We run drawing kiosks in shopping centres and museums. A machine draws the visitor's portrait in pen, then turns to show itself off. Between shows the same machine hands out boxed goods. We need a table-mounted six-axis collaborative robot arm with a holder for a 10 mm plotter pen, 82 mm long.

It works without a fence, within reach of visitors, so nothing may hang outside it for a sleeve or a child's hand to catch. We own the machines and pay for every repair. Our technicians travel alone, with hand tools.

The builder is a small robot maker with its own turning and milling shop. Its lathes take 400 mm between centres, and tooling for the whole arm may cost 60,000 euros.

| Need | Target or limit |
|---|---|
| Volume | 300 a year |
| Load | 5 kg, its centre up to 50 mm from the tool face, at any reach |
| Reach, base axis to tool axis, tool down | at least 800 mm |
| Speed of every joint | at least 130 deg/s |
| Repeatability | 0.1 mm |
| Turn of base and tool | at least 300° each way |
| Mass | at most 25 kg, one person's lift |
| Supply | 48 V DC from our cabinet, 250 W mean |
| Protection | IP54 |
| Contact with people | force limits of ISO/TS 15066 |
| Power failure | load held; pen unharmed on a sheet out to 500 mm from the base axis |
| Table | four M8 threads through a 12 mm plate, and two 6 mm pins, all on a 152 mm circle |
| Tool face | ISO 9409-1-50-4-M6 |
| Repair | any joint exchanged on site within 2 hours |
| Build cost | at most 9,000 euros |

---

**What the load asks of each joint**

I start with the worst pose: arm level, load at the end. An arm can't work well fully stretched, so I want clearly more than 800 mm. I take 420 mm from shoulder to elbow, 395 mm from elbow to wrist, and 108 mm between wrist axes. With the tool down that gives 923 mm from the shoulder in the arm's plane and 128 mm beside the base axis, so √(923² + 128²) = 932 mm.

Tool down is not the worst case for torque. The tool face is 90 mm from the last wrist centre and the load's centre 50 mm further. If the wrist tilts until the load lies level with its first axis, the lever there is √(108² + 140²) = 177 mm. The load is then 992 mm from the shoulder and asks 5 × 9.81 × 0.992 = 49 N m. I estimate the links at 8.2 kg at 0.16 m (upper arm with its joints), 3.2 kg at 0.67 m (forearm), 1.8 kg each at 0.82 and 0.90 m (wrist) and 0.8 kg at 0.94 m (tool end). They add about 72 N m. The shoulder therefore holds about 120 N m, and the same sum gives 56 N m at the elbow and 11 N m at the wrist.

**Three joint sizes, not one or six**

One joint size throughout would be simplest to stock. But a link with a shoulder-size joint weighs about 5.2 kg, against 1.8 kg in the wrist. Three of them out there add some 85 N m, and even an arm cut to 800 mm would ask about 175 N m of a 140 N m joint. Six separate sizes would multiply tooling and spares. I settle on three: large for base and shoulder, medium for the elbow, small for all three wrist joints. The housings are 120, 100 and 78 mm across.

Each joint is a complete drive: output flange, reducer, motor, brake, two encoders and drive board, under one cap. I weigh planetary gears against strain wave gears. Planetary sets are cheaper, but their backlash is multiplied by the reach. At 932 mm, 0.1 mm is only 0.006°. I buy hollow strain wave units at 100:1, with a crossed roller bearing that carries the next link.

| Joint | Held load | Permitted mean / peak | Motor torque needed / available | Speed |
|---|---|---|---|---|
| Base, shoulder | 120 N m | 140 / 204 N m | 1.9 / 2.4 N m | 150 deg/s |
| Elbow | 56 N m | 64 / 107 N m | 0.85 / 1.25 N m | 190 deg/s |
| Wrist | 11 N m | 14 / 36 N m | 0.19 / 0.5 N m | 240 deg/s |

The motor torque needed is the permitted mean over 100 and a gear efficiency of 75 %. The base carries no gravity torque, but it shares the shoulder's size and spares.

**Links that fold past each other**

The forearm runs beside the upper arm, 120 mm off its axis. In one plane they would collide early. Side by side, the 99 mm and 79 mm tubes pass with 31 mm between them. The wrist does come back into the upper arm's plane, so the elbow stops at 162° either way, and the controller must also bar some wrist angles there.

The upper arm is straight, so I turn it from 6061-T6: 295 mm long, well inside the lathe's 400 mm, and no pattern to pay for. The forearm has to bend through a right angle, so it is a cored sand casting in A356 with machined ends. The foot is sand cast too.

At 300 arms a year, the large and medium housings are needed 600 and 300 times, which suits sand casting. The small one is needed 900 times, which pays for a gravity die. Cutting them all from solid would save the tooling, but costs machine hours on every arm. The caps are PC-ABS mouldings, also in three sizes.

**Seams that a technician can open**

A flange with axial screws outside the tube would add a screw head's width all round. Screws inside could not be reached on a closed joint. So each link has a spigot in a socket, held by radial countersunk screws: twenty M4, twenty M3 or twelve M3 by size. A dowel clocks the link, an O-ring seals the corner, and a rubber band hides the heads. The threads lie 0.1 mm nearer the shoulder than the countersinks, so every screw draws the joint tight. At 204 N m the worst large screw sees 2 × 204 / (20 × 0.0525) = 390 N. Its 3 kN clamp at a friction of 0.2 gives 600 N, of which 455 N is left after closing the loosest fit.

**Holding the load when the power fails**

A plain friction brake holds without sinking, but its coil must pull back the full clamping force. I use a pin that drops between the six points of a wheel on the motor shaft. Its coil works against a spring of only 0.45 N. So that the blow doesn't overload the gears, the wheel slips between dry linings. In the large joint a 105 N wave spring gives 2 × 0.35 × 105 × 0.0265 = 1.95 N m, against 1.2 N m from the held load.

The price is some sink. If the pin lands on a point, the motor can turn 60° before the next one meets it, which is 0.6° at the joint. With the pen 500 mm from the base axis, the shoulder gives 5.1 mm, the elbow 4.1 and the first wrist joint 1.1: together 10.3 mm. The pen therefore rides in a sprung acetal sleeve with 20 mm of travel, inside a turned aluminium holder. In drawing it may be pressed in by no more than 1.5 mm.

**Wires through the middle**

A slip ring in every joint would allow endless turning, but the brief asks for 300°, and six slip rings are six wearing parts. I pass a loose lead through a hollow shaft in each joint, gripped only at the board and in the next link, with a slack loop beyond. Except at the elbow, that allows 360° each way. The hollow shaft also brings the output angle back to its own encoder.

Power runs from board to board: 2 mm² wires to the elbow, then 0.5 mm² behind a fuse. The bus cable also carries two stop channels, and either one cuts a joint's gate drivers and brake coil. In the three bigger joints an aluminium bar takes the heat of the power stage to the housing.

Each joint is sealed by a PTFE ring pressed outward by an O-ring, and each cap by a foam gasket.

**Building and repairing**

Each joint is built and tested alone. Base and shoulder are joined on the bench, since the foot would stand in the driver's way. They go onto the bolted foot, and the arm grows outward: upper arm, elbow, forearm, wrist, tool flange. Then come the caps, the pen holder and last the supply plug. The foot's bolts lie about 13 mm outside the base cap, so a long key still reaches them once the base is turned to bring the shoulder clear.

To exchange a joint, the technician takes off its cap, unplugs the leads, slides the bands aside, removes two rings of screws and drives the dowels through.

**Check against the brief**

- Load: met on torque, with at least 14 % in hand at every joint. But the held loads are above all three reducers' life ratings at 2,000 rpm: 87, 52 and 10 N m. The large one is worst off: working there all day leaves (87/120)³, about 0.4 of its rated life. Drawing asks far less, but handing out goods may not: the gears' life in that work has to be worked out from the buyer's weights, reaches and hours.
- Reach: met, 932 mm.
- Speed: met joint by joint, 150 deg/s at the slowest. All six at rated torque and full speed would take about 35 A, and the rail bears 15 A, so the controller must plan its moves within that.
- Repeatability: to be tested.
- Turn: met, 360° each way. There are no hard stops; software alone protects the harness, whose life is to be tested. The output encoders read the same a full turn apart, so the controller must also store which turn each joint but the elbow is on, and keep it through a power cut.
- Mass: estimated at 21 kg, and my sum of the links comes nearer 23 kg; to be weighed.
- Supply: 48 V met; the mean, about 5 A or 240 W, is to be tested.
- IP54: to be tested, with the tool socket plugged or capped.
- Contact forces: to be tested. I left out torque sensors for cost, so contact is judged from motor current and the difference between the two encoders. The 31 mm gap between the folded links can also trap a hand. For an arm, ISO 13854 asks 120 mm, so the forearm must move to 120 + 49.5 + 39.5 = 209 mm off the upper arm's axis, with its bend as tight as now, or the gap narrows beside the elbow. Its casting grows heavier, and the limits of elbow and wrist must be worked out anew to leave that room too.
- Power failure: a load at rest is held, met. For the pen, 10.3 mm of sink and 1.5 mm pressed in while drawing would leave only 0.2 mm of a 12 mm travel, and the brake pins take time to drop. The sleeve's 20 mm leave 8.2 mm, which even a free fall takes √(2 × 0.0082 / 9.81) = 0.041 s to use up. A pin of 7 g, pushed by about 0.3 N, drops its 2.8 mm in √(2 × 0.0028 × 0.007 / 0.3) = 0.011 s. How long the coils take to let go, and how far the wheels slip under the blow, is still to be measured, so the pen is to be tested. A power cut in mid-stroke, when the brake wheels may slip, is to be tested. At full reach the arm sinks about 16 mm, and further by whatever the wheels slip. Freeing a brake by hand means taking the cap off, which is slow if someone is trapped. Each cap needs a sealed, sunken pull for the brake's knob, guarded so that no visitor draws it by chance; the arm must be held up while it is drawn. At rest the pull must stand clear of the knob, since the pin's spring of 0.45 N at most can't drag a seal along.
- Table and tool face: met. The foot's M8×25 bolts reach 12 mm into the plate. The tool face has four M6 threads and a 6 mm pin hole on a 50 mm circle, a 63 mm spigot and a 31.5 mm recess. Two round holes would bind on the table's pins at a small error in spacing, so the foot has one hole and one slot, which lies along the line between them and takes up 0.5 mm either way. Both are 0.02 to 0.038 mm wider than 6 mm (E8), and so clear pins made to m6 or h8.
- Nothing hanging outside: met on the arm itself with the pen, but not at the foot, where the supply cable is outside. A gripper wired to the tool socket would add a short lead. Both need a fixed cover: the cable on the table, the lead on the gripper. For the first, the cable's way off the table and the screws there have to be settled with the buyer; the second has to follow the gripper's shape.
- Repair within 2 hours: to be tested. A joint in mid-arm means opening two seams and rethreading the leads. Base and shoulder can be parted with a straight driver only off the foot, so the arm has to be lifted down first.
- Build cost and tooling: not costed. Quotes for bought parts, castings and moulds, with the shop's own hours, must be added up against the 9,000 and 60,000 euros before release. Three shared joint sizes, the castings, the turned upper arm and the missing torque sensors serve them.

The model below doesn't have the wider gap, the brake pulls or the covers yet. All three hold up its release.

design.py (build123d, millimetres) builds the pieces and their assembly, and ends with product, the parts list, where each made piece names the folder of its shop programs. Its other words: bodies: what moves as one, the first standing still; joins: how the copies of a body hold; joints: a tree, each at 0 in the pose drawn; stops: copies that meet at the end of a range; couples: gears, screws, belts and cables; springs: their two ends; cables: drawn only; order: each copy with the way it comes from, and how far; show: about six seconds of the product at work; stands: false if it is held, hung or bolted down; mounted: what a wall, door or bench holds; yearly: how many are made in a year; spec: the ratings, loads, sizes and flows of such a product; drives: what moves each axis; tools: tool points with their payload; tolerances: datums, sizes and fits that matter, by piece. Part 1 of 3:

FILE: design.py
"""Six-axis collaborative arm, 5 kg, with a sprung pen holder. Millimetres and degrees."""

import math
from collections import defaultdict
from functools import cache
from types import SimpleNamespace

from build123d import *


# ---------------------------------------------------------------- Skeleton and pose
TABLE = 12  # the table's top, over the tips of the bolts that go into it
FOOT_HEIGHT = 44  # table to the shoulder that the base joint sits on
UPPER_ARM = 420  # J2 to J3
FOREARM = 395  # J3 to J4
SET_BACK = 120  # the forearm's axis beside the upper arm's
FLANGE_REACH = 90  # J5's axis to the tool face
FOOT_TURN = 15  # the foot's cable boss off the arm's plane
SHOULDER_LEAN = 6.8  # upper arm forward of upright
ELBOW_FOLD = 127.2  # forearm from straight
TOOL_TURN = 200  # where the pen holder's slot points
ELBOW_LIMIT = 162

# ---------------------------------------------------------------- Sizes that all joints share
RIM_SLANT = 14  # housing and cap part on this slant, highest over the branch
FIT, SPIGOT_PLAY, SPIGOT_BAND = 0.03, 0.02, 0.018  # play of pilots, and of the spigots between links, off the shaft; a spigot's tolerance each way
BEARING_GRIP, SEAT_GRIP = 0.02, 0.01  # a bearing's outer ring in its plate, and its inner ring on the shaft
BOND = 0.05  # glue line of stators, rotors and output encoder rings; stators are cured at 80 C, so that a warm housing doesn't pull on it
PRESS, JOURNAL_PLAY = 0.05, 0.03  # the inner shaft in its flange, and in its hub
LEAD_IN, SPIGOT_LEAD_IN, STATOR_LEAD_IN = 0.5, 1, 1.5
EDGE_BREAK = 0.4  # on cut edges that a hand meets
SOCKET_GAP, SOCKET_FILLET, STEP_FILLET = 0.5, 1.2, 1  # over a spigot's end; the two corners of the output flange's neck
BAND_THICK, BAND_STRETCH = 1, 0.8
JOINT_GAP = 0.7  # between output flange and housing; the lengths that set it add up to 0.3 each way
CORD, SEAM_SEAT = 1.5, 2.1  # O-rings, and the chamfer in a socket's mouth that squeezes one into the spigot's corner
SLIDE_RING, SLIDE_WIDE = 1, 2.1  # the PTFE ring that an O-ring presses into the housing's skirt
SLIDE_LEAD_IN, SLIDE_RAMP, SLIDE_BLEND = 0.3, 20, 0.5  # in both its mouths, deeper than the O-ring's squeeze and rounded into the land (ISO 3601-2)
SEAL_AT, SEAL_WIDE, SEAL_LAND, SEAL_SQUEEZE = 3, 2.3, 1.5, 0.25  # their groove, inside the skirt's end
SEAL_LEAD_IN, SEAL_RAMP = 0.7, 30  # in the skirt's mouth
GASKET, GASKET_GAP = 3, 2  # closed-cell foam, squeezed by a third
CAP_WALL, CAP_LIP, CAP_BEAD, CAP_DRAFT = 2.2, 1.5, 3, 1
CAP_RIB, CAP_STRIP, CAP_GROOVE = 1.1, 0.6, 1.6  # ribs' height on the crown, their strip's on the sides, a groove's width
CAP_RECESS, CAP_BOSS, CAP_FLOOR = 6.2, 9.6, 2
POST, POST_STUD, POST_FLATS, POST_ANGLE = 12, 8, 5.5, 45
PLATE_SCREW_ANGLES, PLATE_DOWEL_ANGLE = (22.5, 157.5, 270), 67.5  # uneven, so that the bearing plate goes on one way only
GUARD_HIGH, GUARD_GAP, SCALLOP, CHANNEL_ROOF = 12, 0.6, 7, 1.2  # the bearing plate's wall round the brake wheel
PLATE_THICK, PLATE_PILOT, PLATE_PLAY = 5.5, 2.5, 0.1  # the bearing plate centres itself on the motor shaft before it is screwed down
BEARING_WIDE = 7
SHAFT_FLOOR, SHAFT_PILOT = 4, 4  # motor shaft on the reducer's input
STAR_THICK, STAR_POINTS, STAR_PLAY = 1.5, 6, 0.3
LINING, WASHER, WASHER_WIDE, KEYWAY_D, KEYWAY_DEEP = 0.8, 0.8, 3, 4, 0.9  # the slip clutch's linings and its tabbed washers
WAVE_FREE, WAVE_HIGH, WAVE_SQUEEZE, WAVE_WIDE, WAVE_PLAY = 3.2, 1.2, 0.5, 2.5, 0.4  # the clutch's wave spring
CLIP, CLIP_WIDE, CLIP_GAP, CLIP_GROOVE, CLIP_DEEP = 0.8, 2.5, 1.5, 1, 0.5  # the clutch's retaining ring
RING_WIDE, RING_OVER, RING_UNDER, RING_GAP = 3.3, 1.5, 1.2, 0.4  # encoder rings, over and under their plate; each head is set against a feeler gauge
HEAD_LONG, HEAD_DEEP, HEAD_HIGH, HEAD_SCREWS, HEAD_ROOM = 15, 8, 5, 9, 1  # encoder read heads
FEELER_HOLE = 5  # the gauge's window over the motor's read head
MOTOR_HEAD_ANGLE, OUTPUT_HEAD_ANGLE, BRAKE_ANGLE = 90, 180, 335
ENCODER_PLATE, TAIL_WIDE, TAIL_RACE = 3, 4, 1.2  # the plate holds the inner shaft's flanged tail bearing
HUB_HIGH, HUB_SCREW_AT = 9, 6.5  # the output encoder's hub stands on that bearing's inner ring, wherever the shaft ends
FLAT_DEEP, FLAT_LONG = 0.4, 4.2  # on the inner shaft, for the hub's set screw
SOLENOID_D, SOLENOID_LONG, SOLENOID_NOSE, SOLENOID_PITCH = 13, 11, 10, 0.75
SOLENOID_OHMS, POLE_ANGLE = 25, 60  # its coil, and the cone of plunger and pole, which pulls from the far end of the stroke
BRAKE_PIN, PIN_PLAY, PIN_LIFT, BRAKE_STROKE = 6, 0.2, 1.3, 4  # drawn in, the pin stands so far over the wheel
KNOB_D, KNOB_HIGH, KNOB_AT, KNOB_NOTCH = 5.5, 4, 7, 10  # over the board: with the cap off it frees the brake by hand
BAR_LONG, BAR_WIDE, BAR_HIGH, BAR_SCREWS, HEAT_PAD = 40, 12, 10, 16, 2.5  # heat bar under the bridges; its pad is squeezed to 2
BOARD, BOARD_HOLE = 1.6, 3.2
GROMMET_GRIP, GROMMET_HEAD, GROMMET_SHANK, WIRE_GRIP = 0.5, 1.5, 2, 0.2  # slit grommets, which squeeze each wire
MOUTH_SHANK, MOUTH_WALL, MOUTH_HEAD, MOUTH_GRIP = 10, 0.7, 1.2, 0.1  # that in the inner shaft's mouth is open: the wires slide and turn in it
NOTCH_WIDE, NOTCH_DEEP, NOTCH_CORNER = 12, 5, 3  # cable ways at the rims
DOWEL_D, DOWEL_GRIP = 3, 0.02  # clocks each link to the next: tight in the spigot, and driven through to part them
DOWEL_PLAY, DOWEL_FLOAT = 0.02, 1  # in the socket it lies in a slot along the link, and leaves the seating to the shoulder
PLATE_DOWEL, PLATE_DOWEL_DEEP, PLATE_DOWEL_PLAY = 8, 5.5, 0.05  # two locate the encoder plate
DRAW, DRAW_ZONE = 0.1, 0.08  # the threads lie nearer the shoulder than the countersinks, by 0.02 at least, so that every screw draws it tight
SCREW_SINK = 0.2  # link screws and dowels below their groove's floor

PITCH = {2: 0.4, 3: 0.5, 4: 0.7, 6: 1, 8: 1.25}
CLEAR = {2: 2.4, 3: 3.4, 4: 4.5, 6: 6.6, 8: 8.5}
SOCKET_HEAD = {2: (3.8, 1.5), 3: (5.5, 2.5), 4: (7, 3), 8: (13, 6)}  # ISO 4762: head, key
BUTTON_HEAD = {3: (5.7, 1.65, 2), 6: (10.5, 3.3, 4)}  # ISO 7380: head, height, key
SUNK_HEAD = 2.24  # ISO 10642: head over thread

# The harness: power wires and the lanes they lie in beside the bus cable, and the hole that their plugs pass
HEAVY = SimpleNamespace(name="Heavy", wire=2.2, lane=2.8, hole=14, plug="Main power plug")  # 2 mm2, from the foot to the elbow
LIGHT = SimpleNamespace(name="Light", wire=1.4, lane=2.4, hole=11, plug="Power plug")  # 0.5 mm2 (AWG 20), from the elbow to the tool


def joint_size(**sizes):
    """A joint module along z, cap up and branch along +x, with the heights that follow from its sizes."""
    j = SimpleNamespace(**sizes)
    j.r, j.room = j.d / 2, j.d / 2 - j.wall
    j.groove = j.link - 2 * BAND_THICK
    j.screw_at = j.land + j.band / 2
    j.skirt_bore, j.cup_step = j.gear_flange + 0.6, j.gear_flange
    j.cup_long, j.seal_at = j.skirt - JOINT_GAP, j.skirt + SEAL_AT
    j.seal_floor = j.skirt_bore - 2 * (SLIDE_RING + CORD - SEAL_SQUEEZE)
    j.z_floor = j.spigot_long + SOCKET_GAP - j.out
    j.z_face = j.z_floor + j.floor
    j.z_seat = j.z_face + j.gear_out
    j.z_skirt = j.skirt - j.out
    j.z_gear_back = j.z_seat + j.gear_depth
    j.z_input = j.z_seat + j.gear_input
    j.z_stack = j.z_gear_back + 2 + j.coil
    j.z_relief, j.z_stack_end = j.z_stack - 4, j.z_stack + j.stack
    j.z_plate = j.z_stack_end + j.coil + 4
    j.z_deck = j.z_plate + PLATE_THICK
    j.z_star = j.z_deck + WASHER + LINING
    j.z_clip = j.z_star + STAR_THICK + LINING + WASHER + WAVE_HIGH
    j.z_encoder = j.z_deck + GUARD_HIGH
    j.z_ring = j.z_encoder - RING_UNDER - RING_WIDE
    j.z_tail = j.z_encoder + ENCODER_PLATE + j.tail_lip - TAIL_WIDE
    j.z_hub = j.z_encoder + ENCODER_PLATE + RING_OVER
    j.z_board = j.z_encoder + ENCODER_PLATE + POST
    j.z_boss = j.z_board + BOARD + POST
    j.coil_d = j.stator - 2 * j.stator_rim
    j.coil_bore = j.coil_d + 2
    j.from_front = j.stator < j.gear_body  # the stator goes in through the reducer's bore where it can
    j.pilot = j.coil_bore if j.from_front else j.stator + BOND
    j.plate_r, j.board_r = j.room - 0.4, j.post_r + 4
    j.wave_bore = j.bearing + WAVE_PLAY
    j.wave_outer = j.wave_bore + 2 * WAVE_WIDE
    j.washer = j.bearing + 2 * WASHER_WIDE
    j.clutch, j.clip_bore = j.bearing - FIT, j.bearing - 2 * CLIP_DEEP
    j.guard_r = j.star_r + GUARD_GAP
    j.pin_r = j.guard_r + 0.3  # the wall wraps more than half of the pin
    j.window = j.side.hole
    j.ring_bore = j.bearing + 3
    j.head_r = j.ring / 2 + RING_GAP
    j.lead_r = j.coil_d / 2 - 2
    return j


# The reducers are the high-torque series. gear_torque is their rating at 2000 rpm; rated and peak are the mean and the
# repeated peak torque that they permit. Through a gear of 75 %, the motors need 1.9, 0.85 and 0.19 N m for the rated torques.
# Each brake wheel lies between two dry linings (friction 0.35), under a wave spring that a retaining ring holds 2 mm short; nothing is set.
LARGE = joint_size(
    name="Large", d=120, wall=4, link=119, branch=64, out=76, rim=51, window_at=38,
    top=102, dome=13, corner=12, bead=5.5, strip=56, grooves=15, post_r=51.5, spread=1.5,
    spigot=105, spigot_bore=92, spigot_long=10.5, land=1.4, band=10.2, skirt=15.5, link_screw=(4, 12), link_screws=20,
    # Reducer, motor and all that follows
    gear=25, gear_flange=110, gear_thick=9, gear_circle=102, gear_screw=(4, 16), gear_screws=12, gear_body=90, gear_depth=27.5, gear_out=21,
    gear_input=33.5, gear_bore=29, gear_shaft=35, output=76, output_circle=57, output_screw=(4, 14), output_screws=16, input=42, input_circle=35.5,
    gear_torque=87, rated=140, peak=204, gear_grams=(1366, 420, 195), floor=8.5,
    stator=85, stack=23, coil=5.5, stator_bore=63, stator_rim=2.2, rotor_bore=51, wire=2, torque=2.4, rpm=2600, motor_grams=(291, 170, 191),
    bearing=50, bearing_outer=65, shaft_bore=43, waves=4, wave_thick=0.6, wave_force=105, tail_outer=32, tail_flange=34, tail_lip=1, loop=(25, 30, 14),
    ring=58, star_r=42.5, plate_screw_r=51, tube=27, tube_bore=20, journal=25, hub_screw=3, bar_r=36.5, centre=HEAVY, side=HEAVY, way_r=51,
    sockets={"centre power": (29, 7, 270), "side power": (29, -7, 90), "centre bus": (27, 21, 0), "side bus": (38, 21, 0), "brake": (39, -6.5, 90), "thermistor": (-41, 13, 0)})
MEDIUM = joint_size(
    name="Medium", d=100, wall=3.5, link=99, branch=61, out=66, rim=44, window_at=32,
    top=97, dome=10, corner=10, bead=5, strip=46, grooves=12, post_r=42, spread=1.25,
    spigot=91, spigot_bore=80, spigot_long=10, land=2.5, band=8.6, skirt=15, link_screw=(3, 8), link_screws=20,
    # Reducer, motor and all that follows
    gear=20, gear_flange=90, gear_thick=8, gear_circle=84, gear_screw=(3, 16), gear_screws=12, gear_body=74, gear_depth=25.5, gear_out=19,
    gear_input=31.5, gear_bore=21, gear_shaft=26, output=62, output_circle=46, output_screw=(4, 14), output_screws=12, input=34, input_circle=27.5,
    gear_torque=52, rated=64, peak=107, gear_grams=(892, 276, 117), floor=8,
    stator=70, stack=18, coil=5, stator_bore=51, stator_rim=2, rotor_bore=40, wire=1.8, torque=1.25, rpm=3200, motor_grams=(161, 110, 112),
    bearing=40, bearing_outer=52, shaft_bore=34, waves=3, wave_thick=0.63, wave_force=75, tail_outer=23, tail_flange=24.5, tail_lip=0.8,
    ring=48, star_r=35.5, plate_screw_r=42, tube=19, tube_bore=13, journal=17, hub_screw=3, bar_r=31.5, centre=LIGHT, side=HEAVY, way_r=41.3,
    sockets={"centre power": (23.5, 8, 270), "side power": (23, -5, 90), "centre bus": (22, 17, 0), "side bus": (32, 17, 0), "brake": (32, -4, 90), "thermistor": (-35, -13, 0)})
SMALL = joint_size(
    name="Small", d=78, wall=3, link=77, branch=49, out=59, rim=36, window_at=22,
    top=87, dome=6, corner=8, bead=4.2, strip=34, grooves=10, post_r=31.5, spread=1,
    spigot=68, spigot_bore=58, spigot_long=9, land=1.8, band=8, skirt=14, link_screw=(3, 8), link_screws=12,  # band wide enough for its screws
    # Reducer, motor and all that follows
    gear=14, gear_flange=70, gear_thick=7, gear_circle=64, gear_screw=(3, 12), gear_screws=8, gear_body=54, gear_depth=26, gear_out=19,
    gear_input=32.5, gear_bore=14, gear_shaft=18, output=45, output_circle=34, output_screw=(3, 10), output_screws=8, input=27, input_circle=20.5,
    gear_torque=10, rated=14, peak=36, gear_grams=(458, 142, 72), floor=5,
    stator=60, stack=10, coil=4.5, stator_bore=43, stator_rim=1.8, rotor_bore=33, wire=1.6, torque=0.5, rpm=4000, motor_grams=(68, 70, 54),
    bearing=30, bearing_outer=42, shaft_bore=26.5, waves=3, wave_thick=0.35, wave_force=28, tail_outer=18, tail_flange=19.5, tail_lip=0.8, loop=(18, 19, 8.5),
    ring=38, star_r=27.5, plate_screw_r=32.8, tube=13, tube_bore=9, journal=12, hub_screw=2, bar_r=None, centre=LIGHT, side=LIGHT, way_r=31.3,
    sockets={"centre power": (25.6, 3, 270), "side power": (18, 3, 90), "centre bus": (18.5, 12, 90), "side bus": (25.5, 12, 90), "brake": (18.3, -4.6, 0), "thermistor": (-25.5, -11.5, 0)})
RATIO = 100
INPUT_SCREWS, INPUT_SCREW, PLATE_SCREW, HEAD_SCREW, CAP_SCREW = 6, (3, 8), (3, 12), (2, 8), (3, 6)

# ---------------------------------------------------------------- Foot
FOOT_D, FOOT_BOLTS, FOOT_PAD, FOOT_SPOT = 172, 152, 13, 15  # four M8 bolts in spot faces
FOOT_FLARE = [(83, 14), (74, 22.5), (64.5, 33)]  # radius, height
FOOT_HOLLOW = [(67, 0), (66, 15), (46.8, 41)]
FOOT_DOWEL, FOOT_DOWEL_DEEP, FOOT_DOWEL_FLOAT = 6, 9, 1  # a hole and a slot on the bolt circle; the slot takes up the spacing of the table's pins
BOSS_REACH, BOSS_WIDE, BOSS_HIGH, BOSS_ROOT, BOSS_BLEND = 88, 33, 34, 42, 3
INLET_AT, INLET_BORE, INLET_FLANGE, INLET_SCREWS, INLET_THICK = 17, 17, 26, 20, 3
INLET_BARREL, INLET_LONG, PLUG_D, PLUG_LONG = 17, 13, 21, 34
INLET_DEEP, FOOT_LOOP = 17, (35, 35, 20)  # a grommet behind the socket holds the harness, and its slack lies in the foot

# ---------------------------------------------------------------- Upper arm and forearm
UPPER_LONG = UPPER_ARM - LARGE.branch - MEDIUM.branch
UPPER_BORE, UPPER_COLLAR, UPPER_FLARE = 90, 15.5, 32
BEND = SET_BACK - MEDIUM.out  # radius of the forearm's bend
FOREARM_LONG = FOREARM - SMALL.branch
FOREARM_PATH = BEND * math.pi / 2 + FOREARM_LONG - BEND
FOREARM_SKIN = [(0, 49.5), (30, 50), (60, 48), (85, 44), (115, 40.5), (160, 39.8), (290, 39.5), (FOREARM_PATH - 12, 38.5), (FOREARM_PATH, 38.5)]  # along the path, radius
FOREARM_ROOM = [(0, 40), (30, 45.5), (60, 44), (85, 40), (115, 36.5), (160, 35.8), (290, 35.5), (FOREARM_PATH - 40, 35), (FOREARM_PATH - 12, 32), (FOREARM_PATH, 32)]
FOREARM_STEPS = 30
FOREARM_SLACK = [(32, 0), (85, 0), (135, 26), (210, -26), (FOREARM_LONG - 80, 0)]  # the harness: along the tube, off its axis

# ---------------------------------------------------------------- Tool flange and pen holder
TOOL_LONG, TOOL_D, TOOL_COLLAR, TOOL_COLLAR_D, TOOL_FLOOR = FLANGE_REACH - SMALL.out, 69, 2, 75, 13
ISO_CIRCLE, ISO_SPIGOT, ISO_RECESS, ISO_PIN, ISO_DEEP = 50, 63, 31.5, 6, 6.5  # ISO 9409-1-50-4-M6
ISO_STEP, ISO_PIN_ANGLE, ISO_PIN_DEEP, ISO_PIN_LONG, ISO_THREAD = 6.5, 45, 7, 10, 9
TOOL_SOCKET_AT, TOOL_SOCKET_ANGLE, TOOL_SOCKET_FLAT = 12.5, 180, 33.5  # M8 socket below the collar
TOOL_BOARD_R, TOOL_NOTCH, TOOL_POST_R, TOOL_POST_ANGLE = 27, 18, 21, 112.5
SPACER_D, SPACER_HIGH = 6, 3  # under the tool board
TOOL_LOOP, TOOL_LOOP_HIGH = (16, TOOL_POST_R * math.sin(math.radians(TOOL_POST_ANGLE)), 14), 17  # the harness's slack over that board
SADDLE_REACH, SADDLE_FOOT, SADDLE_THICK, SADDLE_WIDE, SADDLE_OVER = 12, 1, 3, 9, 2  # the clamp at its end, under one of the board's screws
HOLDER_FLANGE, HOLDER_PLATE, HOLDER_D, HOLDER_LONG, HOLDER_BORE = TOOL_D, 5, 32, 143, 20  # the pen stands out further than it travels
HOLDER_SKIRT, HOLDER_PLAY, HOLDER_PIN_GRIP = 6, 0.1, 0.04  # the skirt centres the holder on the spigot; its dowel is tight in it, and slides in the flange
HOLDER_WINDOW, HOLDER_SLOT, SLOT_WIDE = (23, 29), (42, 77), 5.7  # below the tool face
SLEEVE_TOP, SLEEVE_FLAT, PEN_TRAVEL = 42, 8, 20
SLEEVE_PLAY, SLEEVE_LAND, SLEEVE_RELIEF, PEN_LEAD_IN = 0.06, 8, 0.25, 1.5  # it is guided on a land at each end
PEN_TIP, PEN_D, PEN_SEAT, PEN_CLAMP = 166, 10, 84, 125
PEN_THREAD, SET_SCREW_LONG = 2, 4  # two diameters in the acetal sleeve
SPRING_D, SPRING_WIRE, SPRING_SEAT = 13.5, 0.8, 8

# ---------------------------------------------------------------- Plugs on the boards
PLUGS = {  # length, width, height as mated, poles, pitch
    "Main power plug": (10.2, 5.2, 16.5, 2, 5), "Motor plug": (11.9, 5.2, 16.5, 3, 3.5), "Power plug": (6, 6.4, 13.5, 2, 2.5),
    "Two-way plug": (5.8, 4.2, 7.3, 2, 1.25), "Three-way plug": (7, 4.2, 7.3, 3, 1.25), "Four-way plug": (8.3, 4.2, 7.3, 4, 1.25), "Six-way plug": (8, 4.5, 6.2, 6, 1)}
PLUG_SERIES = {  # by pitch: name, the hole for each pin, how far these lie off the middle, and the hole for a peg
    5: ("Amass XT30 15 A, 30 A for a minute,", 1.8, 0, None), 3.5: ("Amass MR30 15 A, 30 A for a minute,", 1.9, 0, None),
    2.5: ("Molex Nano-Fit 8 A", 1.2, 1.43, 1.3), 1.25: ("JST GH 1 A", None, 0, None), 1: ("Molex Pico-Clasp 1 A", None, 0, None)}
SPREAD_SOCKETS = {"motor": ("Motor plug", -18.5, 0, 90), "motor encoder": ("Six-way plug", 10, 26.5, 0), "output encoder": ("Six-way plug", -10, 26.5, 0)}  # on the small board
TOOL_SOCKETS = {"power": ("Power plug", TOOL_LOOP[2], -3, 0), "bus": ("Four-way plug", TOOL_LOOP[2], 5, 0), "port": ("Six-way plug", -13, 0, 90)}  # plug, x, y, turn
# The crimps take: Nano-Fit AWG 22 to 20, to 1.57 over the skin; GH AWG 30 to 26, 0.76 to 1; Pico-Clasp AWG 32 to 28, 0.4 to 0.8.
THIN_WIRE, PAIR_WIRE, BUS_WIRE = 0.8, 1.6, 2  # a core of AWG 28 over its ETFE skin; two and four of them twisted together
SENSOR_WIRE = 1.8  # six cores of AWG 30, each 0.5 over its skin, in a jacket
WIRE_BEND, MOTOR_LANE = 3.05, 2.4  # bend radius in diameters; a motor's leads side by side
LEAD_GAP, WALL_GAP, LOOP_GAP = 3.5, 2.2, 8  # off the housing's wall: motor leads; the thin cables; the slack loop in the branch


def drive_sockets(j):
    """The sockets of a joint's board: plug, x, y, turn."""
    plugs = {"centre power": j.centre.plug, "side power": j.side.plug, "centre bus": "Four-way plug", "side bus": "Four-way plug", "brake": "Two-way plug", "thermistor": "Three-way plug"}
    return {**{name: (plugs[name], *place) for name, place in j.sockets.items()},
            **{name: (kind, x * j.spread, y * j.spread, turn) for name, (kind, x, y, turn) in SPREAD_SOCKETS.items()}}


UP, DOWN = (Align.CENTER, Align.CENTER, Align.MIN), (Align.CENTER, Align.CENTER, Align.MAX)
SLANT = math.tan(math.radians(RIM_SLANT))


def polar(r, angle, z=0):
    return Vector(r * math.cos(math.radians(angle)), r * math.sin(math.radians(angle)), z)


def half_section(points, plane=Plane.XZ):
    """The sketch of a turned shape, from its corners as (radius, height); a third number rounds a corner."""
    with BuildSketch(plane) as sketch:
        with BuildLine():
            Polyline([point[:2] for point in points], close=True)
        make_face()
        for r, z, radius in (point for point in points if len(point) > 2):
            fillet(sketch.vertices().sort_by_distance((r, z, 0))[0], radius)
    return sketch.sketch


@cache
def tapped_hole(m, deep):
    """A blind thread from z = 0 downward, drilled two pitches deeper."""
    with BuildPart() as hole:
        Cylinder(m / 2, deep, align=DOWN)
        Cylinder(round(m - PITCH[m], 1) / 2, deep + 2 * PITCH[m], align=DOWN)
    return hole.part


def thread_depth(screw, grip):
    return screw[1] - grip + 2 * PITCH[screw[0]]


# ---------------------------------------------------------------- The interface between links
# A spigot stands on z = 0 and goes into a socket. A ring of radial countersunk screws and one dowel
# hold the two; a rubber band lies in a groove over their heads, and an O-ring in the socket's mouth seals the seam.
# The screws (M4 3 kN at 2.6 N m, M3 1.8 kN at 1.2 N m) close the fit, 0.03 a side at most, and clamp the socket's wall on the spigot.
# At a friction of 0.2 each then holds 455, 280 and 265 N by size; the gears' peak torques, as bending moments, ask 390, 235 and 180.
def radial(j, angle):
    """On the groove's floor, z pointing outward."""
    return Location(Plane(polar(j.groove / 2 - SCREW_SINK, angle, j.screw_at), x_dir=(0, 0, 1), z_dir=polar(1, angle)))


def link_screw_places(j, socket=False):
    return [Pos(0, 0, 0 if socket else -DRAW) * radial(j, (k + 0.5) * 360 / j.link_screws) for k in range(j.link_screws)]


def spigot_outline(j):
    r = (j.spigot - SPIGOT_PLAY) / 2
    return [(r, 0), (r, j.spigot_long - SPIGOT_LEAD_IN), (r - SPIGOT_LEAD_IN, j.spigot_long)]


def socket_outline(j):
    """From the floor of the bore, round the mouth and through the band's groove."""
    r, outer, floor = j.spigot / 2, j.link / 2, j.groove / 2
    return [(r, j.spigot_long + SOCKET_GAP), (r, SEAM_SEAT), (r + SEAM_SEAT, 0), (outer, 0), (outer, j.land), (floor, j.land), (floor, j.land + j.band), (outer, j.land + j.band)]


def radial_holes(j, socket):
    m, deep = j.link_screw[0], (j.groove - j.spigot_bore) / 2 + 1
    head, shank = SUNK_HEAD * m / 2, CLEAR[m] / 2 if socket else m / 2
    sunk = [(0, 2), (head + 0.6, 2), (head + 0.6, 0.6), (shank, shank - head)] if socket else [(0, 0), (shank, 0)]
    with BuildPart() as hole:
        revolve(half_section([*sunk, (shank, -deep), (0, -deep)]), Axis.Z)
    with BuildPart() as holes:
        with Locations(*link_screw_places(j, socket)):
            add(hole.part)
        with BuildSketch(Plane(radial(j, 0))):
            SlotCenterToCenter(DOWEL_FLOAT, DOWEL_D + DOWEL_PLAY) if socket else Circle((DOWEL_D - DOWEL_GRIP) / 2)
        extrude(amount=deep, both=True)
    return holes.part


def branch_plane(j):
    return Plane((j.branch, 0, 0), x_dir=(0, 0, 1), z_dir=(1, 0, 0))


def rim_plane(j, lift=0):
    return Plane((0, 0, j.rim + lift), x_dir=(1, 0, SLANT), z_dir=(-SLANT, 0, 1))


# ---------------------------------------------------------------- Housings
def neck(j):
    """The branch, round at its shoulder and flowing into the barrel."""
    r, sunk, fullness, count = j.link / 2, j.r - 0.3, 3.4, 32
    above, below = j.rim + j.r * SLANT - CAP_LIP - 1, -j.z_skirt - 0.3
    rails = []
    for k in range(count):
        c, s = math.sin(2 * math.pi * k / count), -math.cos(2 * math.pi * k / count)
        reach = (abs(c / r) ** fullness + abs(s / (above if s > 0 else below)) ** fullness) ** (-1 / fullness)
        rails.append((Vector(j.branch, r * c, r * s), Vector(math.sqrt(j.r**2 - (r * c) ** 2), r * c, r * s), Vector(math.sqrt(sunk**2 - (reach * c) ** 2), reach * c, reach * s)))

    def ring(points):
        return Wire([Edge.make_spline(points, periodic=True, parameters=list(range(count + 1)))])

    rings = [ring([a * (1 - t) ** 2 + b * 2 * t * (1 - t) + e * t * t for a, b, e in rails]) for t in (0, 0.25, 0.5, 0.75, 1)]
    root = ring([Vector(-5, 0.8 * e.Y, 0.9 * e.Z) for _, _, e in rails])
    return Solid(Shell([Face(rings[0]), *Shell.make_loft(rings).faces(), *Shell.make_loft([rings[-1], root], ruled=True).faces(), Face(root)]))


def housing_skin(j, stock=0):
    with BuildPart() as skin:
        with Locations((0, 0, j.z_skirt - stock)):
            Cylinder(j.r, 2 * j.d, align=UP, rotation=(0, 0, 180))
        add(neck(j))
        split(bisect_by=rim_plane(j, stock), keep=Keep.BOTTOM)
    return skin.part


def housing_relief(j):
    """Cored out between the reducer's screws and the stator."""
    low, high = j.z_seat + thread_depth(j.gear_screw, j.gear_thick) + 5, j.z_relief
    with BuildSketch(Plane.XZ) as relief:
        with BuildLine():
            Polyline((0, low - 2), (j.room - 1, low), (j.room - 1, high), (0, high + 2), close=True)
        make_face()
        fillet(relief.vertices().group_by(Axis.X)[-1], 4)
    return relief.sketch


def housing_bores(j):
    """(radius, from, to) of each bore, from the output end."""
    gear, stator, coil = j.gear_body / 2, (j.stator + BOND) / 2, j.coil_bore / 2
    motor = [(gear, j.z_seat, j.z_gear_back + 1), (stator, j.z_gear_back + 1, j.z_stack_end), (coil, j.z_stack_end, j.z_plate)] if j.from_front else [
        (gear, j.z_seat, j.z_gear_back), (coil, j.z_gear_back, j.z_stack), (stator, j.z_stack, j.z_plate)]
    return [(j.skirt_bore / 2, j.z_skirt, j.z_seat), *motor, (j.room, j.z_plate, j.d)]


def branch_room(j, past=1):
    r = j.spigot_bore / 2
    start = math.sqrt(j.r**2 - r**2) + 6
    with BuildPart() as room:
        with BuildSketch(Plane.YZ.offset(start)):
            Circle(r)
        extrude(amount=j.branch + j.spigot_long + past - start)
        Cylinder(j.r, 2 * j.d, rotation=(0, 0, 180), mode=Mode.SUBTRACT)
    return room.part


def make_housing(j):
    with BuildPart() as housing:
        add(housing_skin(j))
        with BuildPart(mode=Mode.PRIVATE) as spigot:
            revolve(half_section([(0, 0), *spigot_outline(j), (0, j.spigot_long)]), Axis.Z)
            add(radial_holes(j, socket=False), mode=Mode.SUBTRACT)
        with Locations(branch_plane(j)):
            add(spigot.part)
        add(branch_room(j), mode=Mode.SUBTRACT)
        corners = [(r, z) for r, *ends in housing_bores(j) for z in ends]
        revolve(half_section([(0, j.z_skirt), *corners, (0, j.d)]), Axis.Z, mode=Mode.SUBTRACT)
        revolve(housing_relief(j), Axis.Z, mode=Mode.SUBTRACT)
        for r, z, way in ((j.gear_body / 2, j.z_seat, 1), (j.pilot / 2, j.z_plate, -1)):  # lead-ins
            revolve(half_section([(0, z), (r + LEAD_IN, z), (r, z + way * LEAD_IN), (0, z + way * LEAD_IN)]), Axis.Z, mode=Mode.SUBTRACT)
        r, z, ramp = j.skirt_bore / 2, j.z_skirt, SEAL_LEAD_IN / math.tan(math.radians(SEAL_RAMP))  # the slide ring's lead-in
        revolve(half_section([(0, z), (r + SEAL_LEAD_IN, z), (r, z + ramp), (0, z + ramp)]), Axis.Z, mode=Mode.SUBTRACT)
        if j.from_front:  # the stator's lead-in, out of the cored room
            r, z = (j.stator + BOND) / 2, j.z_relief
            revolve(half_section([(0, z), (r + STATOR_LEAD_IN, z), (r, z + STATOR_LEAD_IN), (0, z + STATOR_LEAD_IN)]), Axis.Z, mode=Mode.SUBTRACT)
        with BuildSketch(Plane.YZ.offset(j.branch)):  # the harness's window
            with Locations((0, j.window_at)):
                Circle(j.window / 2)
        extrude(amount=j.room - 9 - j.branch, mode=Mode.SUBTRACT)
        with Locations(Location((0, 0, j.z_seat), (180, 0, 0))):
            with PolarLocations(j.gear_circle / 2, j.gear_screws):
                add(tapped_hole(j.gear_screw[0], thread_depth(j.gear_screw, j.gear_thick)), mode=Mode.SUBTRACT)
        with Locations(*[polar(j.plate_screw_r, angle, j.z_plate) for angle in PLATE_SCREW_ANGLES]):
            add(tapped_hole(PLATE_SCREW[0], thread_depth(PLATE_SCREW, PLATE_THICK)), mode=Mode.SUBTRACT)
    return housing.part


# ---------------------------------------------------------------- Caps
def crown(j, side, top):
    """The cap's turned form, so far in from its skin at the side and on top."""
    lean, low, high = math.tan(math.radians(CAP_DRAFT)), j.rim - j.r * SLANT - 6, j.top - top
    foot = j.r - side + (j.rim - low) * lean
    edge = (foot - (high - j.dome - low) * lean, high - j.dome)
    with BuildSketch(Plane.XZ) as form:
        with BuildLine():
            Polyline((0, high), (0, low), (foot, low), edge)
            TangentArc((0, high), edge, tangent=(1, 0))
        make_face()
        fillet(form.vertices().sort_by(Axis.X)[-2], j.corner - side)
    with BuildPart() as body:
        revolve(form.sketch, Axis.Z)
    return body.part


@cache
def cap_outside(j_name):
    j = SIZES[j_name]
    with BuildPart() as strip:  # the ribbed strip over the crown and down both sides
        with BuildSketch(Plane.XY.offset(j.top + 2)):
            Rectangle(j.d + 10, j.strip)
        extrude(amount=-j.top, taper=-CAP_DRAFT)
        add(crown(j, -CAP_STRIP, -CAP_RIB), rotation=(0, 0, 90), mode=Mode.INTERSECT)
        with BuildSketch(Plane.XY.offset(j.top + 2)):
            with GridLocations(0, (j.strip - 1) / j.grooves, 1, j.grooves):
                Rectangle(j.d, CAP_GROOVE)
            Circle(j.r - j.corner / 3, mode=Mode.INTERSECT)
        extrude(amount=-j.dome - j.corner, mode=Mode.SUBTRACT)
    with BuildPart() as bead:
        with Locations((0, 0, j.rim)):
            Cone(*[j.r + CAP_BEAD + side * j.r * math.tan(math.radians(CAP_DRAFT)) for side in (1, -1)], j.d)
        split(bisect_by=rim_plane(j, j.bead), keep=Keep.BOTTOM)
        fillet(bead.edges().filter_by(GeomType.ELLIPSE), CAP_BEAD - 1.2)
    with BuildPart() as outside:
        add(crown(j, 0, 0), rotation=(0, 0, 90))
        add(strip.part)
        add(bead.part)
        split(bisect_by=rim_plane(j, -CAP_LIP), keep=Keep.TOP)
    return outside.part


def cap_room(j):
    with BuildPart() as lip:  # it goes over the housing's rim
        with Locations((0, 0, j.rim)):
            Cylinder(j.r + 0.5, j.d)
        split(bisect_by=rim_plane(j, GASKET_GAP), keep=Keep.BOTTOM)
    with BuildPart() as room:
        add(crown(j, CAP_WALL, CAP_WALL))
        with BuildSketch(Plane.XY.offset(j.z_boss)) as bosses:
            with PolarLocations(j.post_r + 6, 4, POST_ANGLE):
                SlotCenterToCenter(12, CAP_BOSS)
        extrude(bosses.sketch, amount=j.top - j.z_boss, taper=-CAP_DRAFT, mode=Mode.SUBTRACT)
        add(lip.part)
    return room.part


def cap_recesses(j):
    r, hole, deep = CAP_RECESS / 2, CLEAR[3] / 2, j.top - j.z_boss
    with BuildPart() as recess:
        revolve(half_section([(0, 0), (hole, 0), (hole, CAP_FLOOR), (r, CAP_FLOOR), (r + deep * math.tan(math.radians(CAP_DRAFT)), deep), (0, deep)]), Axis.Z)
    with BuildPart() as recesses:
        with Locations((0, 0, j.z_boss)):
            with PolarLocations(j.post_r, 4, POST_ANGLE):
                add(recess.part)
    return recesses.part


def make_cap(j):
    with BuildPart() as cap:
        add(cap_outside(j.name))
        add(cap_room(j), mode=Mode.SUBTRACT)
        add(cap_recesses(j), mode=Mode.SUBTRACT)
    return cap.part


def gasket_radii(j):
    return j.room - 0.2, j.r + 0.3


def make_gasket(j):
    with BuildPart() as gasket:
        with BuildSketch():
            for r, mode in zip(gasket_radii(j)[::-1], (Mode.ADD, Mode.SUBTRACT)):
                Ellipse(r * math.hypot(1, SLANT), r, mode=mode)
        extrude(amount=GASKET)
    return gasket.part


def ring(bore, outer, high):
    with BuildPart() as part:
        with BuildSketch():
            Circle(outer / 2)
            Circle(bore / 2, mode=Mode.SUBTRACT)
        extrude(amount=high)
    return part.part


def make_band(j):
    return ring(j.groove - BAND_STRETCH, j.link, j.band - 0.2)


def slide_ring_outline(j):
    """The same either way up: a ramp in each mouth leads the O-ring onto the land between them."""
    r = j.skirt_bore / 2
    land, mouth, ramp = r - SLIDE_RING, r - SLIDE_RING + SLIDE_LEAD_IN, SLIDE_LEAD_IN / math.tan(math.radians(SLIDE_RAMP))
    return [(r, 0), (r, SLIDE_WIDE), (mouth, SLIDE_WIDE), (land, SLIDE_WIDE - ramp, SLIDE_BLEND), (land, ramp, SLIDE_BLEND), (mouth, 0)]


def make_slide_ring(j):
    with BuildPart() as slide:
        revolve(half_section(slide_ring_outline(j)), Axis.Z)
    return slide.part


# ---------------------------------------------------------------- Foot
def foot_skin(stock=0):
    top = FOOT_HEIGHT + stock
    with BuildPart() as skin:
        with BuildSketch(Plane.XZ):
            with BuildLine():
                Polyline((LARGE.link / 2, top), (0, top), (0, 0), (FOOT_D / 2, 0), (FOOT_D / 2 - 0.2, 7))
                Spline((FOOT_D / 2 - 0.2, 7), *FOOT_FLARE, (LARGE.link / 2, FOOT_HEIGHT), tangents=((-0.03, 1), (-0.25, 1)))
            make_face()
        revolve(axis=Axis.Z)
        with BuildPart() as boss:  # for the supply cable's socket
            for x, high in ((-LARGE.r + 8, BOSS_ROOT + 1), (-BOSS_REACH, BOSS_HIGH)):
                with BuildSketch(Plane.YZ.offset(x)) as end:
                    Trapezoid(BOSS_WIDE + 2, high, 88, align=(Align.CENTER, Align.MIN))
                    fillet(end.vertices().group_by(Axis.Y)[-1], 3)
            loft()
        fillet([edge for edge in skin.edges(Select.NEW) if edge.center().Z > 1], BOSS_BLEND)
    return skin.part


def foot_hollow():
    top = FOOT_HEIGHT + LARGE.spigot_long
    with BuildSketch(Plane.XZ) as hollow:
        with BuildLine():
            Polyline((0, -5), (FOOT_HOLLOW[0][0] + 0.3, -5), *FOOT_HOLLOW[1:], (LARGE.spigot_bore / 2 - 0.2, top + 5), (0, top + 5), close=True)
        make_face()
        fillet([v for v in hollow.vertices() if 0 < v.Y < top], 8)
    return hollow.sketch


INLET = Plane((-BOSS_REACH, 0, INLET_AT), x_dir=(0, 1, 0), z_dir=(-1, 0, 0))


def make_foot():
    with BuildPart() as foot:
        add(foot_skin())
        chamfer([edge for axis in (Axis.Z, Axis.X) for edge in foot.faces().sort_by(axis)[0].edges()], EDGE_BREAK)  # round the sole and the socket's face
        with BuildPart(mode=Mode.PRIVATE) as spigot:
            revolve(half_section([(0, 0), *spigot_outline(LARGE), (0, LARGE.spigot_long)]), Axis.Z)
            add(radial_holes(LARGE, socket=False), mode=Mode.SUBTRACT)
        with Locations((0, 0, FOOT_HEIGHT)):
            add(spigot.part)
        revolve(foot_hollow(), Axis.Z, mode=Mode.SUBTRACT)
        with Locations((0, 0, FOOT_PAD)):
            with PolarLocations(FOOT_BOLTS / 2, 4, 45):
                Cylinder(FOOT_SPOT / 2, FOOT_HEIGHT, align=UP, mode=Mode.SUBTRACT)
                Cylinder(CLEAR[8] / 2, FOOT_PAD, align=DOWN, mode=Mode.SUBTRACT)
        with Locations(polar(FOOT_BOLTS / 2, 90)):
            Cylinder(FOOT_DOWEL / 2, FOOT_DOWEL_DEEP, align=UP, mode=Mode.SUBTRACT)
        with BuildSketch():
            with Locations((0, -FOOT_BOLTS / 2)):
                SlotCenterToCenter(FOOT_DOWEL_FLOAT, FOOT_DOWEL, rotation=90)
        extrude(amount=FOOT_DOWEL_DEEP, mode=Mode.SUBTRACT)
        with Locations(INLET):
            Cylinder(INLET_BORE / 2, INLET_DEEP, align=DOWN, mode=Mode.SUBTRACT)
            Cylinder(HEAVY.hole / 2, BOSS_REACH - LARGE.spigot_bore / 2, align=DOWN, mode=Mode.SUBTRACT)
            with GridLocations(INLET_SCREWS, INLET_SCREWS, 2, 2):
                add(tapped_hole(3, thread_depth(INPUT_SCREW, INLET_THICK)), mode=Mode.SUBTRACT)
    return foot.part


# ---------------------------------------------------------------- Upper arm and forearm
UPPER_END = Plane((0, 0, UPPER_LONG), x_dir=(1, 0, 0), z_dir=(0, 0, -1))
FOREARM_END = Plane((FOREARM_LONG, 0, -BEND), x_dir=(0, 0, -1), z_dir=(-1, 0, 0))


def make_upper_arm():
    low = socket_outline(LARGE)
    high = [(r, UPPER_LONG - z) for r, z in socket_outline(MEDIUM)][::-1]
    collar, tube = (LARGE.link / 2, UPPER_COLLAR), (MEDIUM.link / 2, UPPER_FLARE)
    with BuildPart() as arm:
        with BuildSketch(Plane.XZ):
            with BuildLine():
                Polyline(tube, *high, (UPPER_BORE / 2, high[-1][1]), (UPPER_BORE / 2, UPPER_FLARE - 8), (low[0][0] - 1, low[0][1]), *low, collar)
                TangentArc(tube, collar, tangent=(0, -1))
            make_face()
        revolve(axis=Axis.Z)
        add(radial_holes(LARGE, socket=True), mode=Mode.SUBTRACT)
        with Locations(UPPER_END):
            add(radial_holes(MEDIUM, socket=True), mode=Mode.SUBTRACT)
    return arm.part


def forearm_station(along):
    """Square to the forearm's path: down from the elbow's shoulder, round the bend, and out along +x."""
    turn = min(along / BEND, math.pi / 2)
    origin = (BEND * (1 - math.cos(turn)) + along - turn * BEND, 0, -BEND * math.sin(turn))
    return Plane(origin, x_dir=(0, 1, 0), z_dir=(math.sin(turn), 0, -math.cos(turn)))


def forearm_body(rows):
    def between(along):
        along = min(max(along, 0), FOREARM_PATH)
        (a, p), (b, q) = next(pair for pair in zip(rows, rows[1:]) if along <= pair[1][0])
        return p + (q - p) * (along - a) / (b - a)

    with BuildPart() as body:
        for k in range(FOREARM_STEPS + 1):
            along = FOREARM_PATH * k / FOREARM_STEPS
            ease = min(along, FOREARM_PATH - along, 10)
            with BuildSketch(forearm_station(along)):
                Circle(sum(between(along + side * ease) for side in (-1, 0, 1)) / 3)
        loft()
    return body.part


def make_forearm():
    mouth, end = socket_outline(SMALL), SMALL.link / 2 + 3
    with BuildPart() as spigot:
        revolve(half_section([(MEDIUM.spigot_bore / 2, 0), *spigot_outline(MEDIUM), (MEDIUM.spigot_bore / 2, MEDIUM.spigot_long)]), Axis.Z)
        add(radial_holes(MEDIUM, socket=False), mode=Mode.SUBTRACT)
    with BuildPart() as socket:
        revolve(half_section([(0, mouth[0][1]), *mouth[:3], (0, 0)]), Axis.Z)
        revolve(half_section([(end, mouth[5][1]), *mouth[5:7], (end, mouth[6][1])]), Axis.Z)
        add(radial_holes(SMALL, socket=True))
    with BuildPart() as arm:
        add(forearm_body(FOREARM_SKIN))
        add(forearm_body(FOREARM_ROOM), mode=Mode.SUBTRACT)
        add(spigot.part)
        with Locations(FOREARM_END):
            add(socket.part, mode=Mode.SUBTRACT)
    return arm.part


# ---------------------------------------------------------------- Tool flange and pen holder
TOOL_SOCKET = Plane(polar(TOOL_SOCKET_FLAT, TOOL_SOCKET_ANGLE, -TOOL_SOCKET_AT), x_dir=(0, 0, 1), z_dir=polar(1, TOOL_SOCKET_ANGLE))


def tool_flange_outline():
    face, r, iso, room = -TOOL_LONG, TOOL_D / 2, ISO_SPIGOT / 2, SMALL.spigot_bore / 2
    return [(0, face + TOOL_FLOOR), (0, face + ISO_DEEP), (ISO_RECESS / 2, face + ISO_DEEP), (ISO_RECESS / 2, face + LEAD_IN), (ISO_RECESS / 2 + LEAD_IN, face),
            (iso - LEAD_IN, face), (iso, face + LEAD_IN), (iso, face + ISO_STEP), (r - LEAD_IN, face + ISO_STEP), (r, face + ISO_STEP + LEAD_IN),
            (r, -TOOL_COLLAR - 2), (TOOL_COLLAR_D / 2, -TOOL_COLLAR), (TOOL_COLLAR_D / 2, 0), *spigot_outline(SMALL), (room, SMALL.spigot_long), (room, face + TOOL_FLOOR)]


def make_tool_flange():
    with BuildPart() as flange:
        revolve(half_section(tool_flange_outline()), Axis.Z)
        add(radial_holes(SMALL, socket=False), mode=Mode.SUBTRACT)
        with Locations(Location((0, 0, -TOOL_LONG), (180, 0, 0))):
            with PolarLocations(ISO_CIRCLE / 2, 4):
                add(tapped_hole(6, ISO_THREAD), mode=Mode.SUBTRACT)
            with Locations(polar(ISO_CIRCLE / 2, -ISO_PIN_ANGLE)):
                Cylinder(ISO_PIN / 2, ISO_PIN_DEEP, align=DOWN, mode=Mode.SUBTRACT)
        with Locations((0, 0, TOOL_FLOOR - TOOL_LONG)):
            with PolarLocations(TOOL_POST_R, 2, TOOL_POST_ANGLE):
                add(tapped_hole(3, thread_depth(PLATE_SCREW, SPACER_HIGH + BOARD)), mode=Mode.SUBTRACT)
        with Locations(TOOL_SOCKET):
            Cylinder(6, 3, align=UP, mode=Mode.SUBTRACT)
            Cylinder(4, 8, align=DOWN, mode=Mode.SUBTRACT)
    return flange.part


def pen_holder_outline():
    register, r, tube, bore, step = (ISO_SPIGOT + HOLDER_PLAY) / 2, HOLDER_FLANGE / 2, HOLDER_D / 2, HOLDER_BORE / 2, PEN_TRAVEL + 5 - SLEEVE_TOP
    return [(0, 0), (register, 0), (register, HOLDER_SKIRT - LEAD_IN), (register + LEAD_IN, HOLDER_SKIRT), (r - EDGE_BREAK, HOLDER_SKIRT), (r, HOLDER_SKIRT - EDGE_BREAK),
            (r, 1 - HOLDER_PLATE), (r - 1, -HOLDER_PLATE), (tube + 1, -HOLDER_PLATE), (tube, -HOLDER_PLATE - 1), (tube, 1 - HOLDER_LONG), (tube - 1, -HOLDER_LONG),
            (bore + LEAD_IN, -HOLDER_LONG), (bore, LEAD_IN - HOLDER_LONG), (bore, step), (SPRING_D / 2 + 0.5, step), (SPRING_D / 2 + 0.5, -SPRING_SEAT), (0, -SPRING_SEAT)]


def make_pen_holder():
    with BuildPart() as holder:
        revolve(half_section(pen_holder_outline()), Axis.Z)
        with PolarLocations(ISO_CIRCLE / 2, 4):
            Hole(CLEAR[6] / 2, HOLDER_PLATE)
        with Locations(polar(ISO_CIRCLE / 2, ISO_PIN_ANGLE)):
            Hole((ISO_PIN - HOLDER_PIN_GRIP) / 2, HOLDER_PLATE)
        with BuildSketch(Plane.YZ):  # a window on the spring, and the guide screws' slot
            for top, bottom in (HOLDER_WINDOW, HOLDER_SLOT):
                with Locations((0, -(top + bottom) / 2)):
                    SlotCenterToCenter(bottom - top, SLOT_WIDE, rotation=90)
        extrude(amount=HOLDER_D, mode=Mode.SUBTRACT)
        with BuildSketch(Plane.YZ):  # the key reaches the pen's set screw
            with Locations((0, -PEN_CLAMP)):
                Circle(2.5)
        extrude(amount=-HOLDER_D, mode=Mode.SUBTRACT)
    return holder.part


# ---------------------------------------------------------------- Inside the joints: made pieces, all
def output_flange_outline(j):
    """From the socket's floor outward, over the step and the seal's groove, and in to the reducer's pilot."""
    (corner, floor), *socket = socket_outline(j)
    face, pilot, hole = j.z_face + j.out, (j.output + FIT) / 2, j.journal / 2
    step, groove, low, high = j.cup_step / 2, j.seal_floor / 2, j.seal_at, j.seal_at + SEAL_WIDE
    rim, top = groove - 2.5, high + SEAL_LAND
    return [(hole, floor), (corner, floor, SOCKET_FILLET), *socket, (j.link / 2, j.cup_long), (step, j.cup_long, STEP_FILLET),
            (step, low), (groove, low), (groove, high), (step, high), (step, top - LEAD_IN), (step - LEAD_IN, top), (rim, top), (rim, face + 2),
            (pilot + LEAD_IN, face + 2), (pilot, face + 2 - LEAD_IN), (pilot, face), (hole, face)]


def make_output_flange(j):
    """On the reducer's output; its socket takes the next link's spigot."""
    with BuildPart() as flange:
        revolve(half_section(output_flange_outline(j)), Axis.Z)
        add(radial_holes(j, socket=True), mode=Mode.SUBTRACT)
        with PolarLocations(j.output_circle / 2, j.output_screws):
            Hole(CLEAR[j.output_screw[0]] / 2)
    return flange.part


def inner_shaft_outline(j):
    r, bore, press, journal = j.tube / 2, j.tube_bore / 2, (j.journal + PRESS) / 2, (j.journal - JOURNAL_PLAY) / 2
    seat, step, land, end = (j.journal + SEAT_GRIP) / 2, j.z_encoder - 2 - j.z_floor, j.z_tail + TAIL_WIDE - LEAD_IN - j.z_floor, j.z_hub + HUB_HIGH - 0.5 - j.z_floor
    return [(bore + LEAD_IN, 0), (press - 0.3, 0), (press, 0.6), (press, j.floor), (r, j.floor), (r, step), (seat, step), (seat, land), (journal, land + 0.3),
            (journal, end - 0.6), (journal - 0.3, end), (bore + LEAD_IN, end), (bore, end - LEAD_IN), (bore, LEAD_IN)]


def make_inner_shaft(j):
    """Brings the output's angle back to its encoder, and guards the harness from the spinning motor shaft."""
    outline = inner_shaft_outline(j)
    with BuildPart() as shaft:
        revolve(half_section(outline), Axis.Z)
        with Locations((0, j.journal / 2 - FLAT_DEEP, outline[10][1] - FLAT_LONG)):
            Box(j.journal, 2 * FLAT_DEEP, FLAT_LONG, align=(Align.CENTER, Align.MIN, Align.MIN), mode=Mode.SUBTRACT)
    return shaft.part

def motor_shaft_outline(j):
    """From the reducer's input face: rotor seat, collar, seats of the bearing and the clutch, the retaining ring's groove, and the encoder ring's seat.
    That ring is bonded like the rotor, flush with the shaft's end."""
    rotor, collar, seat, clutch, bore = (j.rotor_bore - BOND) / 2, j.rotor_bore / 2 + 1.5, (j.bearing + SEAT_GRIP) / 2, j.clutch / 2, j.shaft_bore / 2
    pilot, hole, groove = (j.input + FIT) / 2, j.gear_bore / 2, j.clip_bore / 2
    front, floor, stop, shoulder = j.z_input - SHAFT_PILOT, j.z_input + SHAFT_FLOOR, j.z_stack_end + 2, j.z_deck - BEARING_WIDE
    flank, end = j.z_clip + CLIP, j.z_ring + RING_WIDE
    corners = [(hole, j.z_input), (pilot, j.z_input), (pilot, front + LEAD_IN), (pilot + LEAD_IN, front), (rotor - LEAD_IN, front), (rotor, front + LEAD_IN), (rotor, stop),
               (collar, stop), (collar, shoulder), (seat, shoulder), (seat, j.z_deck), (clutch, j.z_deck + LEAD_IN),
               (clutch, flank - CLIP_GROOVE), (groove, flank - CLIP_GROOVE), (groove, flank), (clutch, flank),
               (clutch, end - 0.2), (clutch - 0.2, end), (bore, end), (bore, floor), (hole, floor)]
    return [(r, z - j.z_input) for r, z in corners]


def keyway_r(j):
    """Where the two round keyways for the clutch's washers have their centres."""
    return (j.bearing + KEYWAY_D) / 2 - KEYWAY_DEEP


def make_motor_shaft(j):
    with BuildPart() as shaft:
        revolve(half_section(motor_shaft_outline(j)), Axis.Z)
        with Locations((0, 0, SHAFT_FLOOR)):
            with PolarLocations(j.input_circle / 2, INPUT_SCREWS):
                Cylinder(CLEAR[3] / 2 - 0.1, SHAFT_FLOOR, align=DOWN, mode=Mode.SUBTRACT)
        with Locations((0, 0, j.z_deck - LEAD_IN - j.z_input)):
            with PolarLocations(keyway_r(j), 2):
                Cylinder(KEYWAY_D / 2, GUARD_HIGH, align=UP, mode=Mode.SUBTRACT)
    return shaft.part


def make_tab_washer(j):
    """Keyed to the motor shaft, so that the clutch slips on its linings only."""
    with BuildPart() as washer:
        with BuildSketch():
            Circle(j.washer / 2)
            Circle((j.bearing + STAR_PLAY) / 2, mode=Mode.SUBTRACT)
            with PolarLocations(keyway_r(j), 2):
                Circle((KEYWAY_D - STAR_PLAY) / 2)
            Circle(j.washer / 2, mode=Mode.INTERSECT)
        extrude(amount=WASHER)
    return washer.part


def notches(root, angles, wide=NOTCH_WIDE):
    """Ways from that radius out through a rim."""
    with BuildSketch() as ways:
        with Locations(*[Location(polar(root + 15, angle), angle) for angle in angles]):
            RectangleRounded(30, wide, NOTCH_CORNER)
    return ways.sketch


def bearing_plate_outline(j):
    pilot, seat, floor, top = (j.pilot - PLATE_PLAY) / 2, (j.bearing_outer - BEARING_GRIP) / 2, PLATE_THICK - BEARING_WIDE - 0.2, PLATE_THICK + GUARD_HIGH
    return [(seat - 1.5, -PLATE_PILOT), (pilot - LEAD_IN, -PLATE_PILOT), (pilot, LEAD_IN - PLATE_PILOT), (pilot, 0), (j.plate_r, 0), (j.plate_r, top), (j.guard_r, top),
            (j.guard_r, PLATE_THICK), (seat + LEAD_IN, PLATE_THICK), (seat, PLATE_THICK - LEAD_IN), (seat, floor), (seat - 1.5, floor)]


def make_bearing_plate(j):
    """Its wall shuts the brake wheel off from the wires, backs the brake's pin, and takes the encoder plate's heat to the housing."""
    top = PLATE_THICK + GUARD_HIGH
    with BuildPart() as plate:
        revolve(half_section(bearing_plate_outline(j)), Axis.Z)
        extrude(notches(j.guard_r + 2, (0, 180)), amount=top, both=True, mode=Mode.SUBTRACT)
        extrude(Pos(0, 0, PLATE_THICK - CHANNEL_ROOF) * notches(j.lead_r - 2, (180,)), amount=-top, mode=Mode.SUBTRACT)  # the motor's leads pass under the wheel
        extrude(Pos(0, 0, PLATE_THICK) * notches(j.plate_screw_r - SCALLOP / 2, PLATE_SCREW_ANGLES, SCALLOP), amount=GUARD_HIGH, mode=Mode.SUBTRACT)
        with Locations(*[polar(j.plate_screw_r, angle) for angle in PLATE_SCREW_ANGLES]):
            Hole(CLEAR[3] / 2)
        with Locations((0, 0, top)):
            with PolarLocations(j.post_r, 4, POST_ANGLE):
                add(tapped_hole(3, thread_depth((3, POST_STUD), ENCODER_PLATE)), mode=Mode.SUBTRACT)
            with PolarLocations(j.post_r, 2, PLATE_DOWEL_ANGLE):
                Cylinder((DOWEL_D - DOWEL_GRIP) / 2, PLATE_DOWEL_DEEP, align=DOWN, mode=Mode.SUBTRACT)
            with Locations(polar(j.pin_r, BRAKE_ANGLE)):
                Cylinder((BRAKE_PIN + PIN_PLAY) / 2, GUARD_HIGH, align=DOWN, mode=Mode.SUBTRACT)
            with PolarLocations(j.plate_r / 2, 1, MOTOR_HEAD_ANGLE):
                Box(j.plate_r, HEAD_LONG + 2 * HEAD_ROOM, HEAD_HIGH + HEAD_ROOM, align=DOWN, mode=Mode.SUBTRACT)
    return plate.part


def brake_wheel_outline(j):
    """For each point of the star: the two ends of its land, and the bottom of the hollow after it."""
    tip, root, step = j.star_r, j.washer / 2 + 1, 360 / STAR_POINTS
    land = math.degrees(1 / tip)
    return [(polar(tip, k * step - land), polar(tip, k * step + land), polar(root, (k + 0.5) * step)) for k in range(STAR_POINTS)]


def make_brake_wheel(j):
    points = brake_wheel_outline(j)
    with BuildPart() as wheel:
        with BuildSketch():
            with BuildLine():
                for (start, end, hollow), (following, _, _) in zip(points, points[1:] + points[:1]):
                    Line(start, end)
                    ThreePointArc(end, hollow, following)
            make_face()
            Circle((j.bearing + STAR_PLAY) / 2, mode=Mode.SUBTRACT)
        extrude(amount=STAR_THICK)
    return wheel.part


def head_screws(j, angle):
    return [Location((0, 0, 0), angle) * Pos(j.head_r + HEAD_DEEP / 2 + 0.5, side * HEAD_SCREWS / 2) for side in (-1, 1)]


def bar_screws(j):
    return [Pos(side * BAR_SCREWS / 2, -j.bar_r) for side in (-1, 1)] if j.bar_r else []


def rim_notches(j):
    """Of the encoder plate and the board: for the harness, the encoders' cables and the motor's leads."""
    return notches(j.way_r - 1.8, (0,)) + notches(j.board_r - NOTCH_DEEP, (MOTOR_HEAD_ANGLE, OUTPUT_HEAD_ANGLE))


def encoder_plate_outline(j):
    with BuildSketch() as outline:
        Circle(j.board_r)
        add(rim_notches(j), mode=Mode.SUBTRACT)
        with PolarLocations(j.post_r, 4, POST_ANGLE):
            Circle(CLEAR[3] / 2, mode=Mode.SUBTRACT)
        with PolarLocations(j.head_r - RING_GAP / 2, 1, MOTOR_HEAD_ANGLE):
            Circle(FEELER_HOLE / 2, mode=Mode.SUBTRACT)
        if j.bar_r:
            with Locations(*bar_screws(j)):
                Circle(CLEAR[3] / 2, mode=Mode.SUBTRACT)
    return outline.sketch


def make_encoder_plate(j):
    """Carries both read heads, the brake's solenoid and the inner shaft's tail bearing."""
    with BuildPart() as plate:
        extrude(encoder_plate_outline(j), amount=ENCODER_PLATE)
        Hole((j.tail_outer - BEARING_GRIP) / 2)
        with PolarLocations(j.post_r, 2, PLATE_DOWEL_ANGLE):
            Hole((DOWEL_D + PLATE_DOWEL_PLAY) / 2)
        with Locations(*head_screws(j, MOTOR_HEAD_ANGLE)):
            Hole(CLEAR[HEAD_SCREW[0]] / 2)
        with Locations(*head_screws(j, OUTPUT_HEAD_ANGLE)):
            Hole(HEAD_SCREW[0] / 2)
        with Locations(polar(j.pin_r, BRAKE_ANGLE)):
            Hole(SOLENOID_NOSE / 2)
    return plate.part


def make_heat_bar():
    """Stands on the encoder plate, under the board's bridges."""
    with BuildPart() as bar:
        Box(BAR_LONG, BAR_WIDE, BAR_HIGH, align=UP)
        with Locations(Rot(180, 0, 0)):
            with GridLocations(BAR_SCREWS, 0, 2, 1):
                add(tapped_hole(3, thread_depth(INPUT_SCREW, ENCODER_PLATE)), mode=Mode.SUBTRACT)
    return bar.part
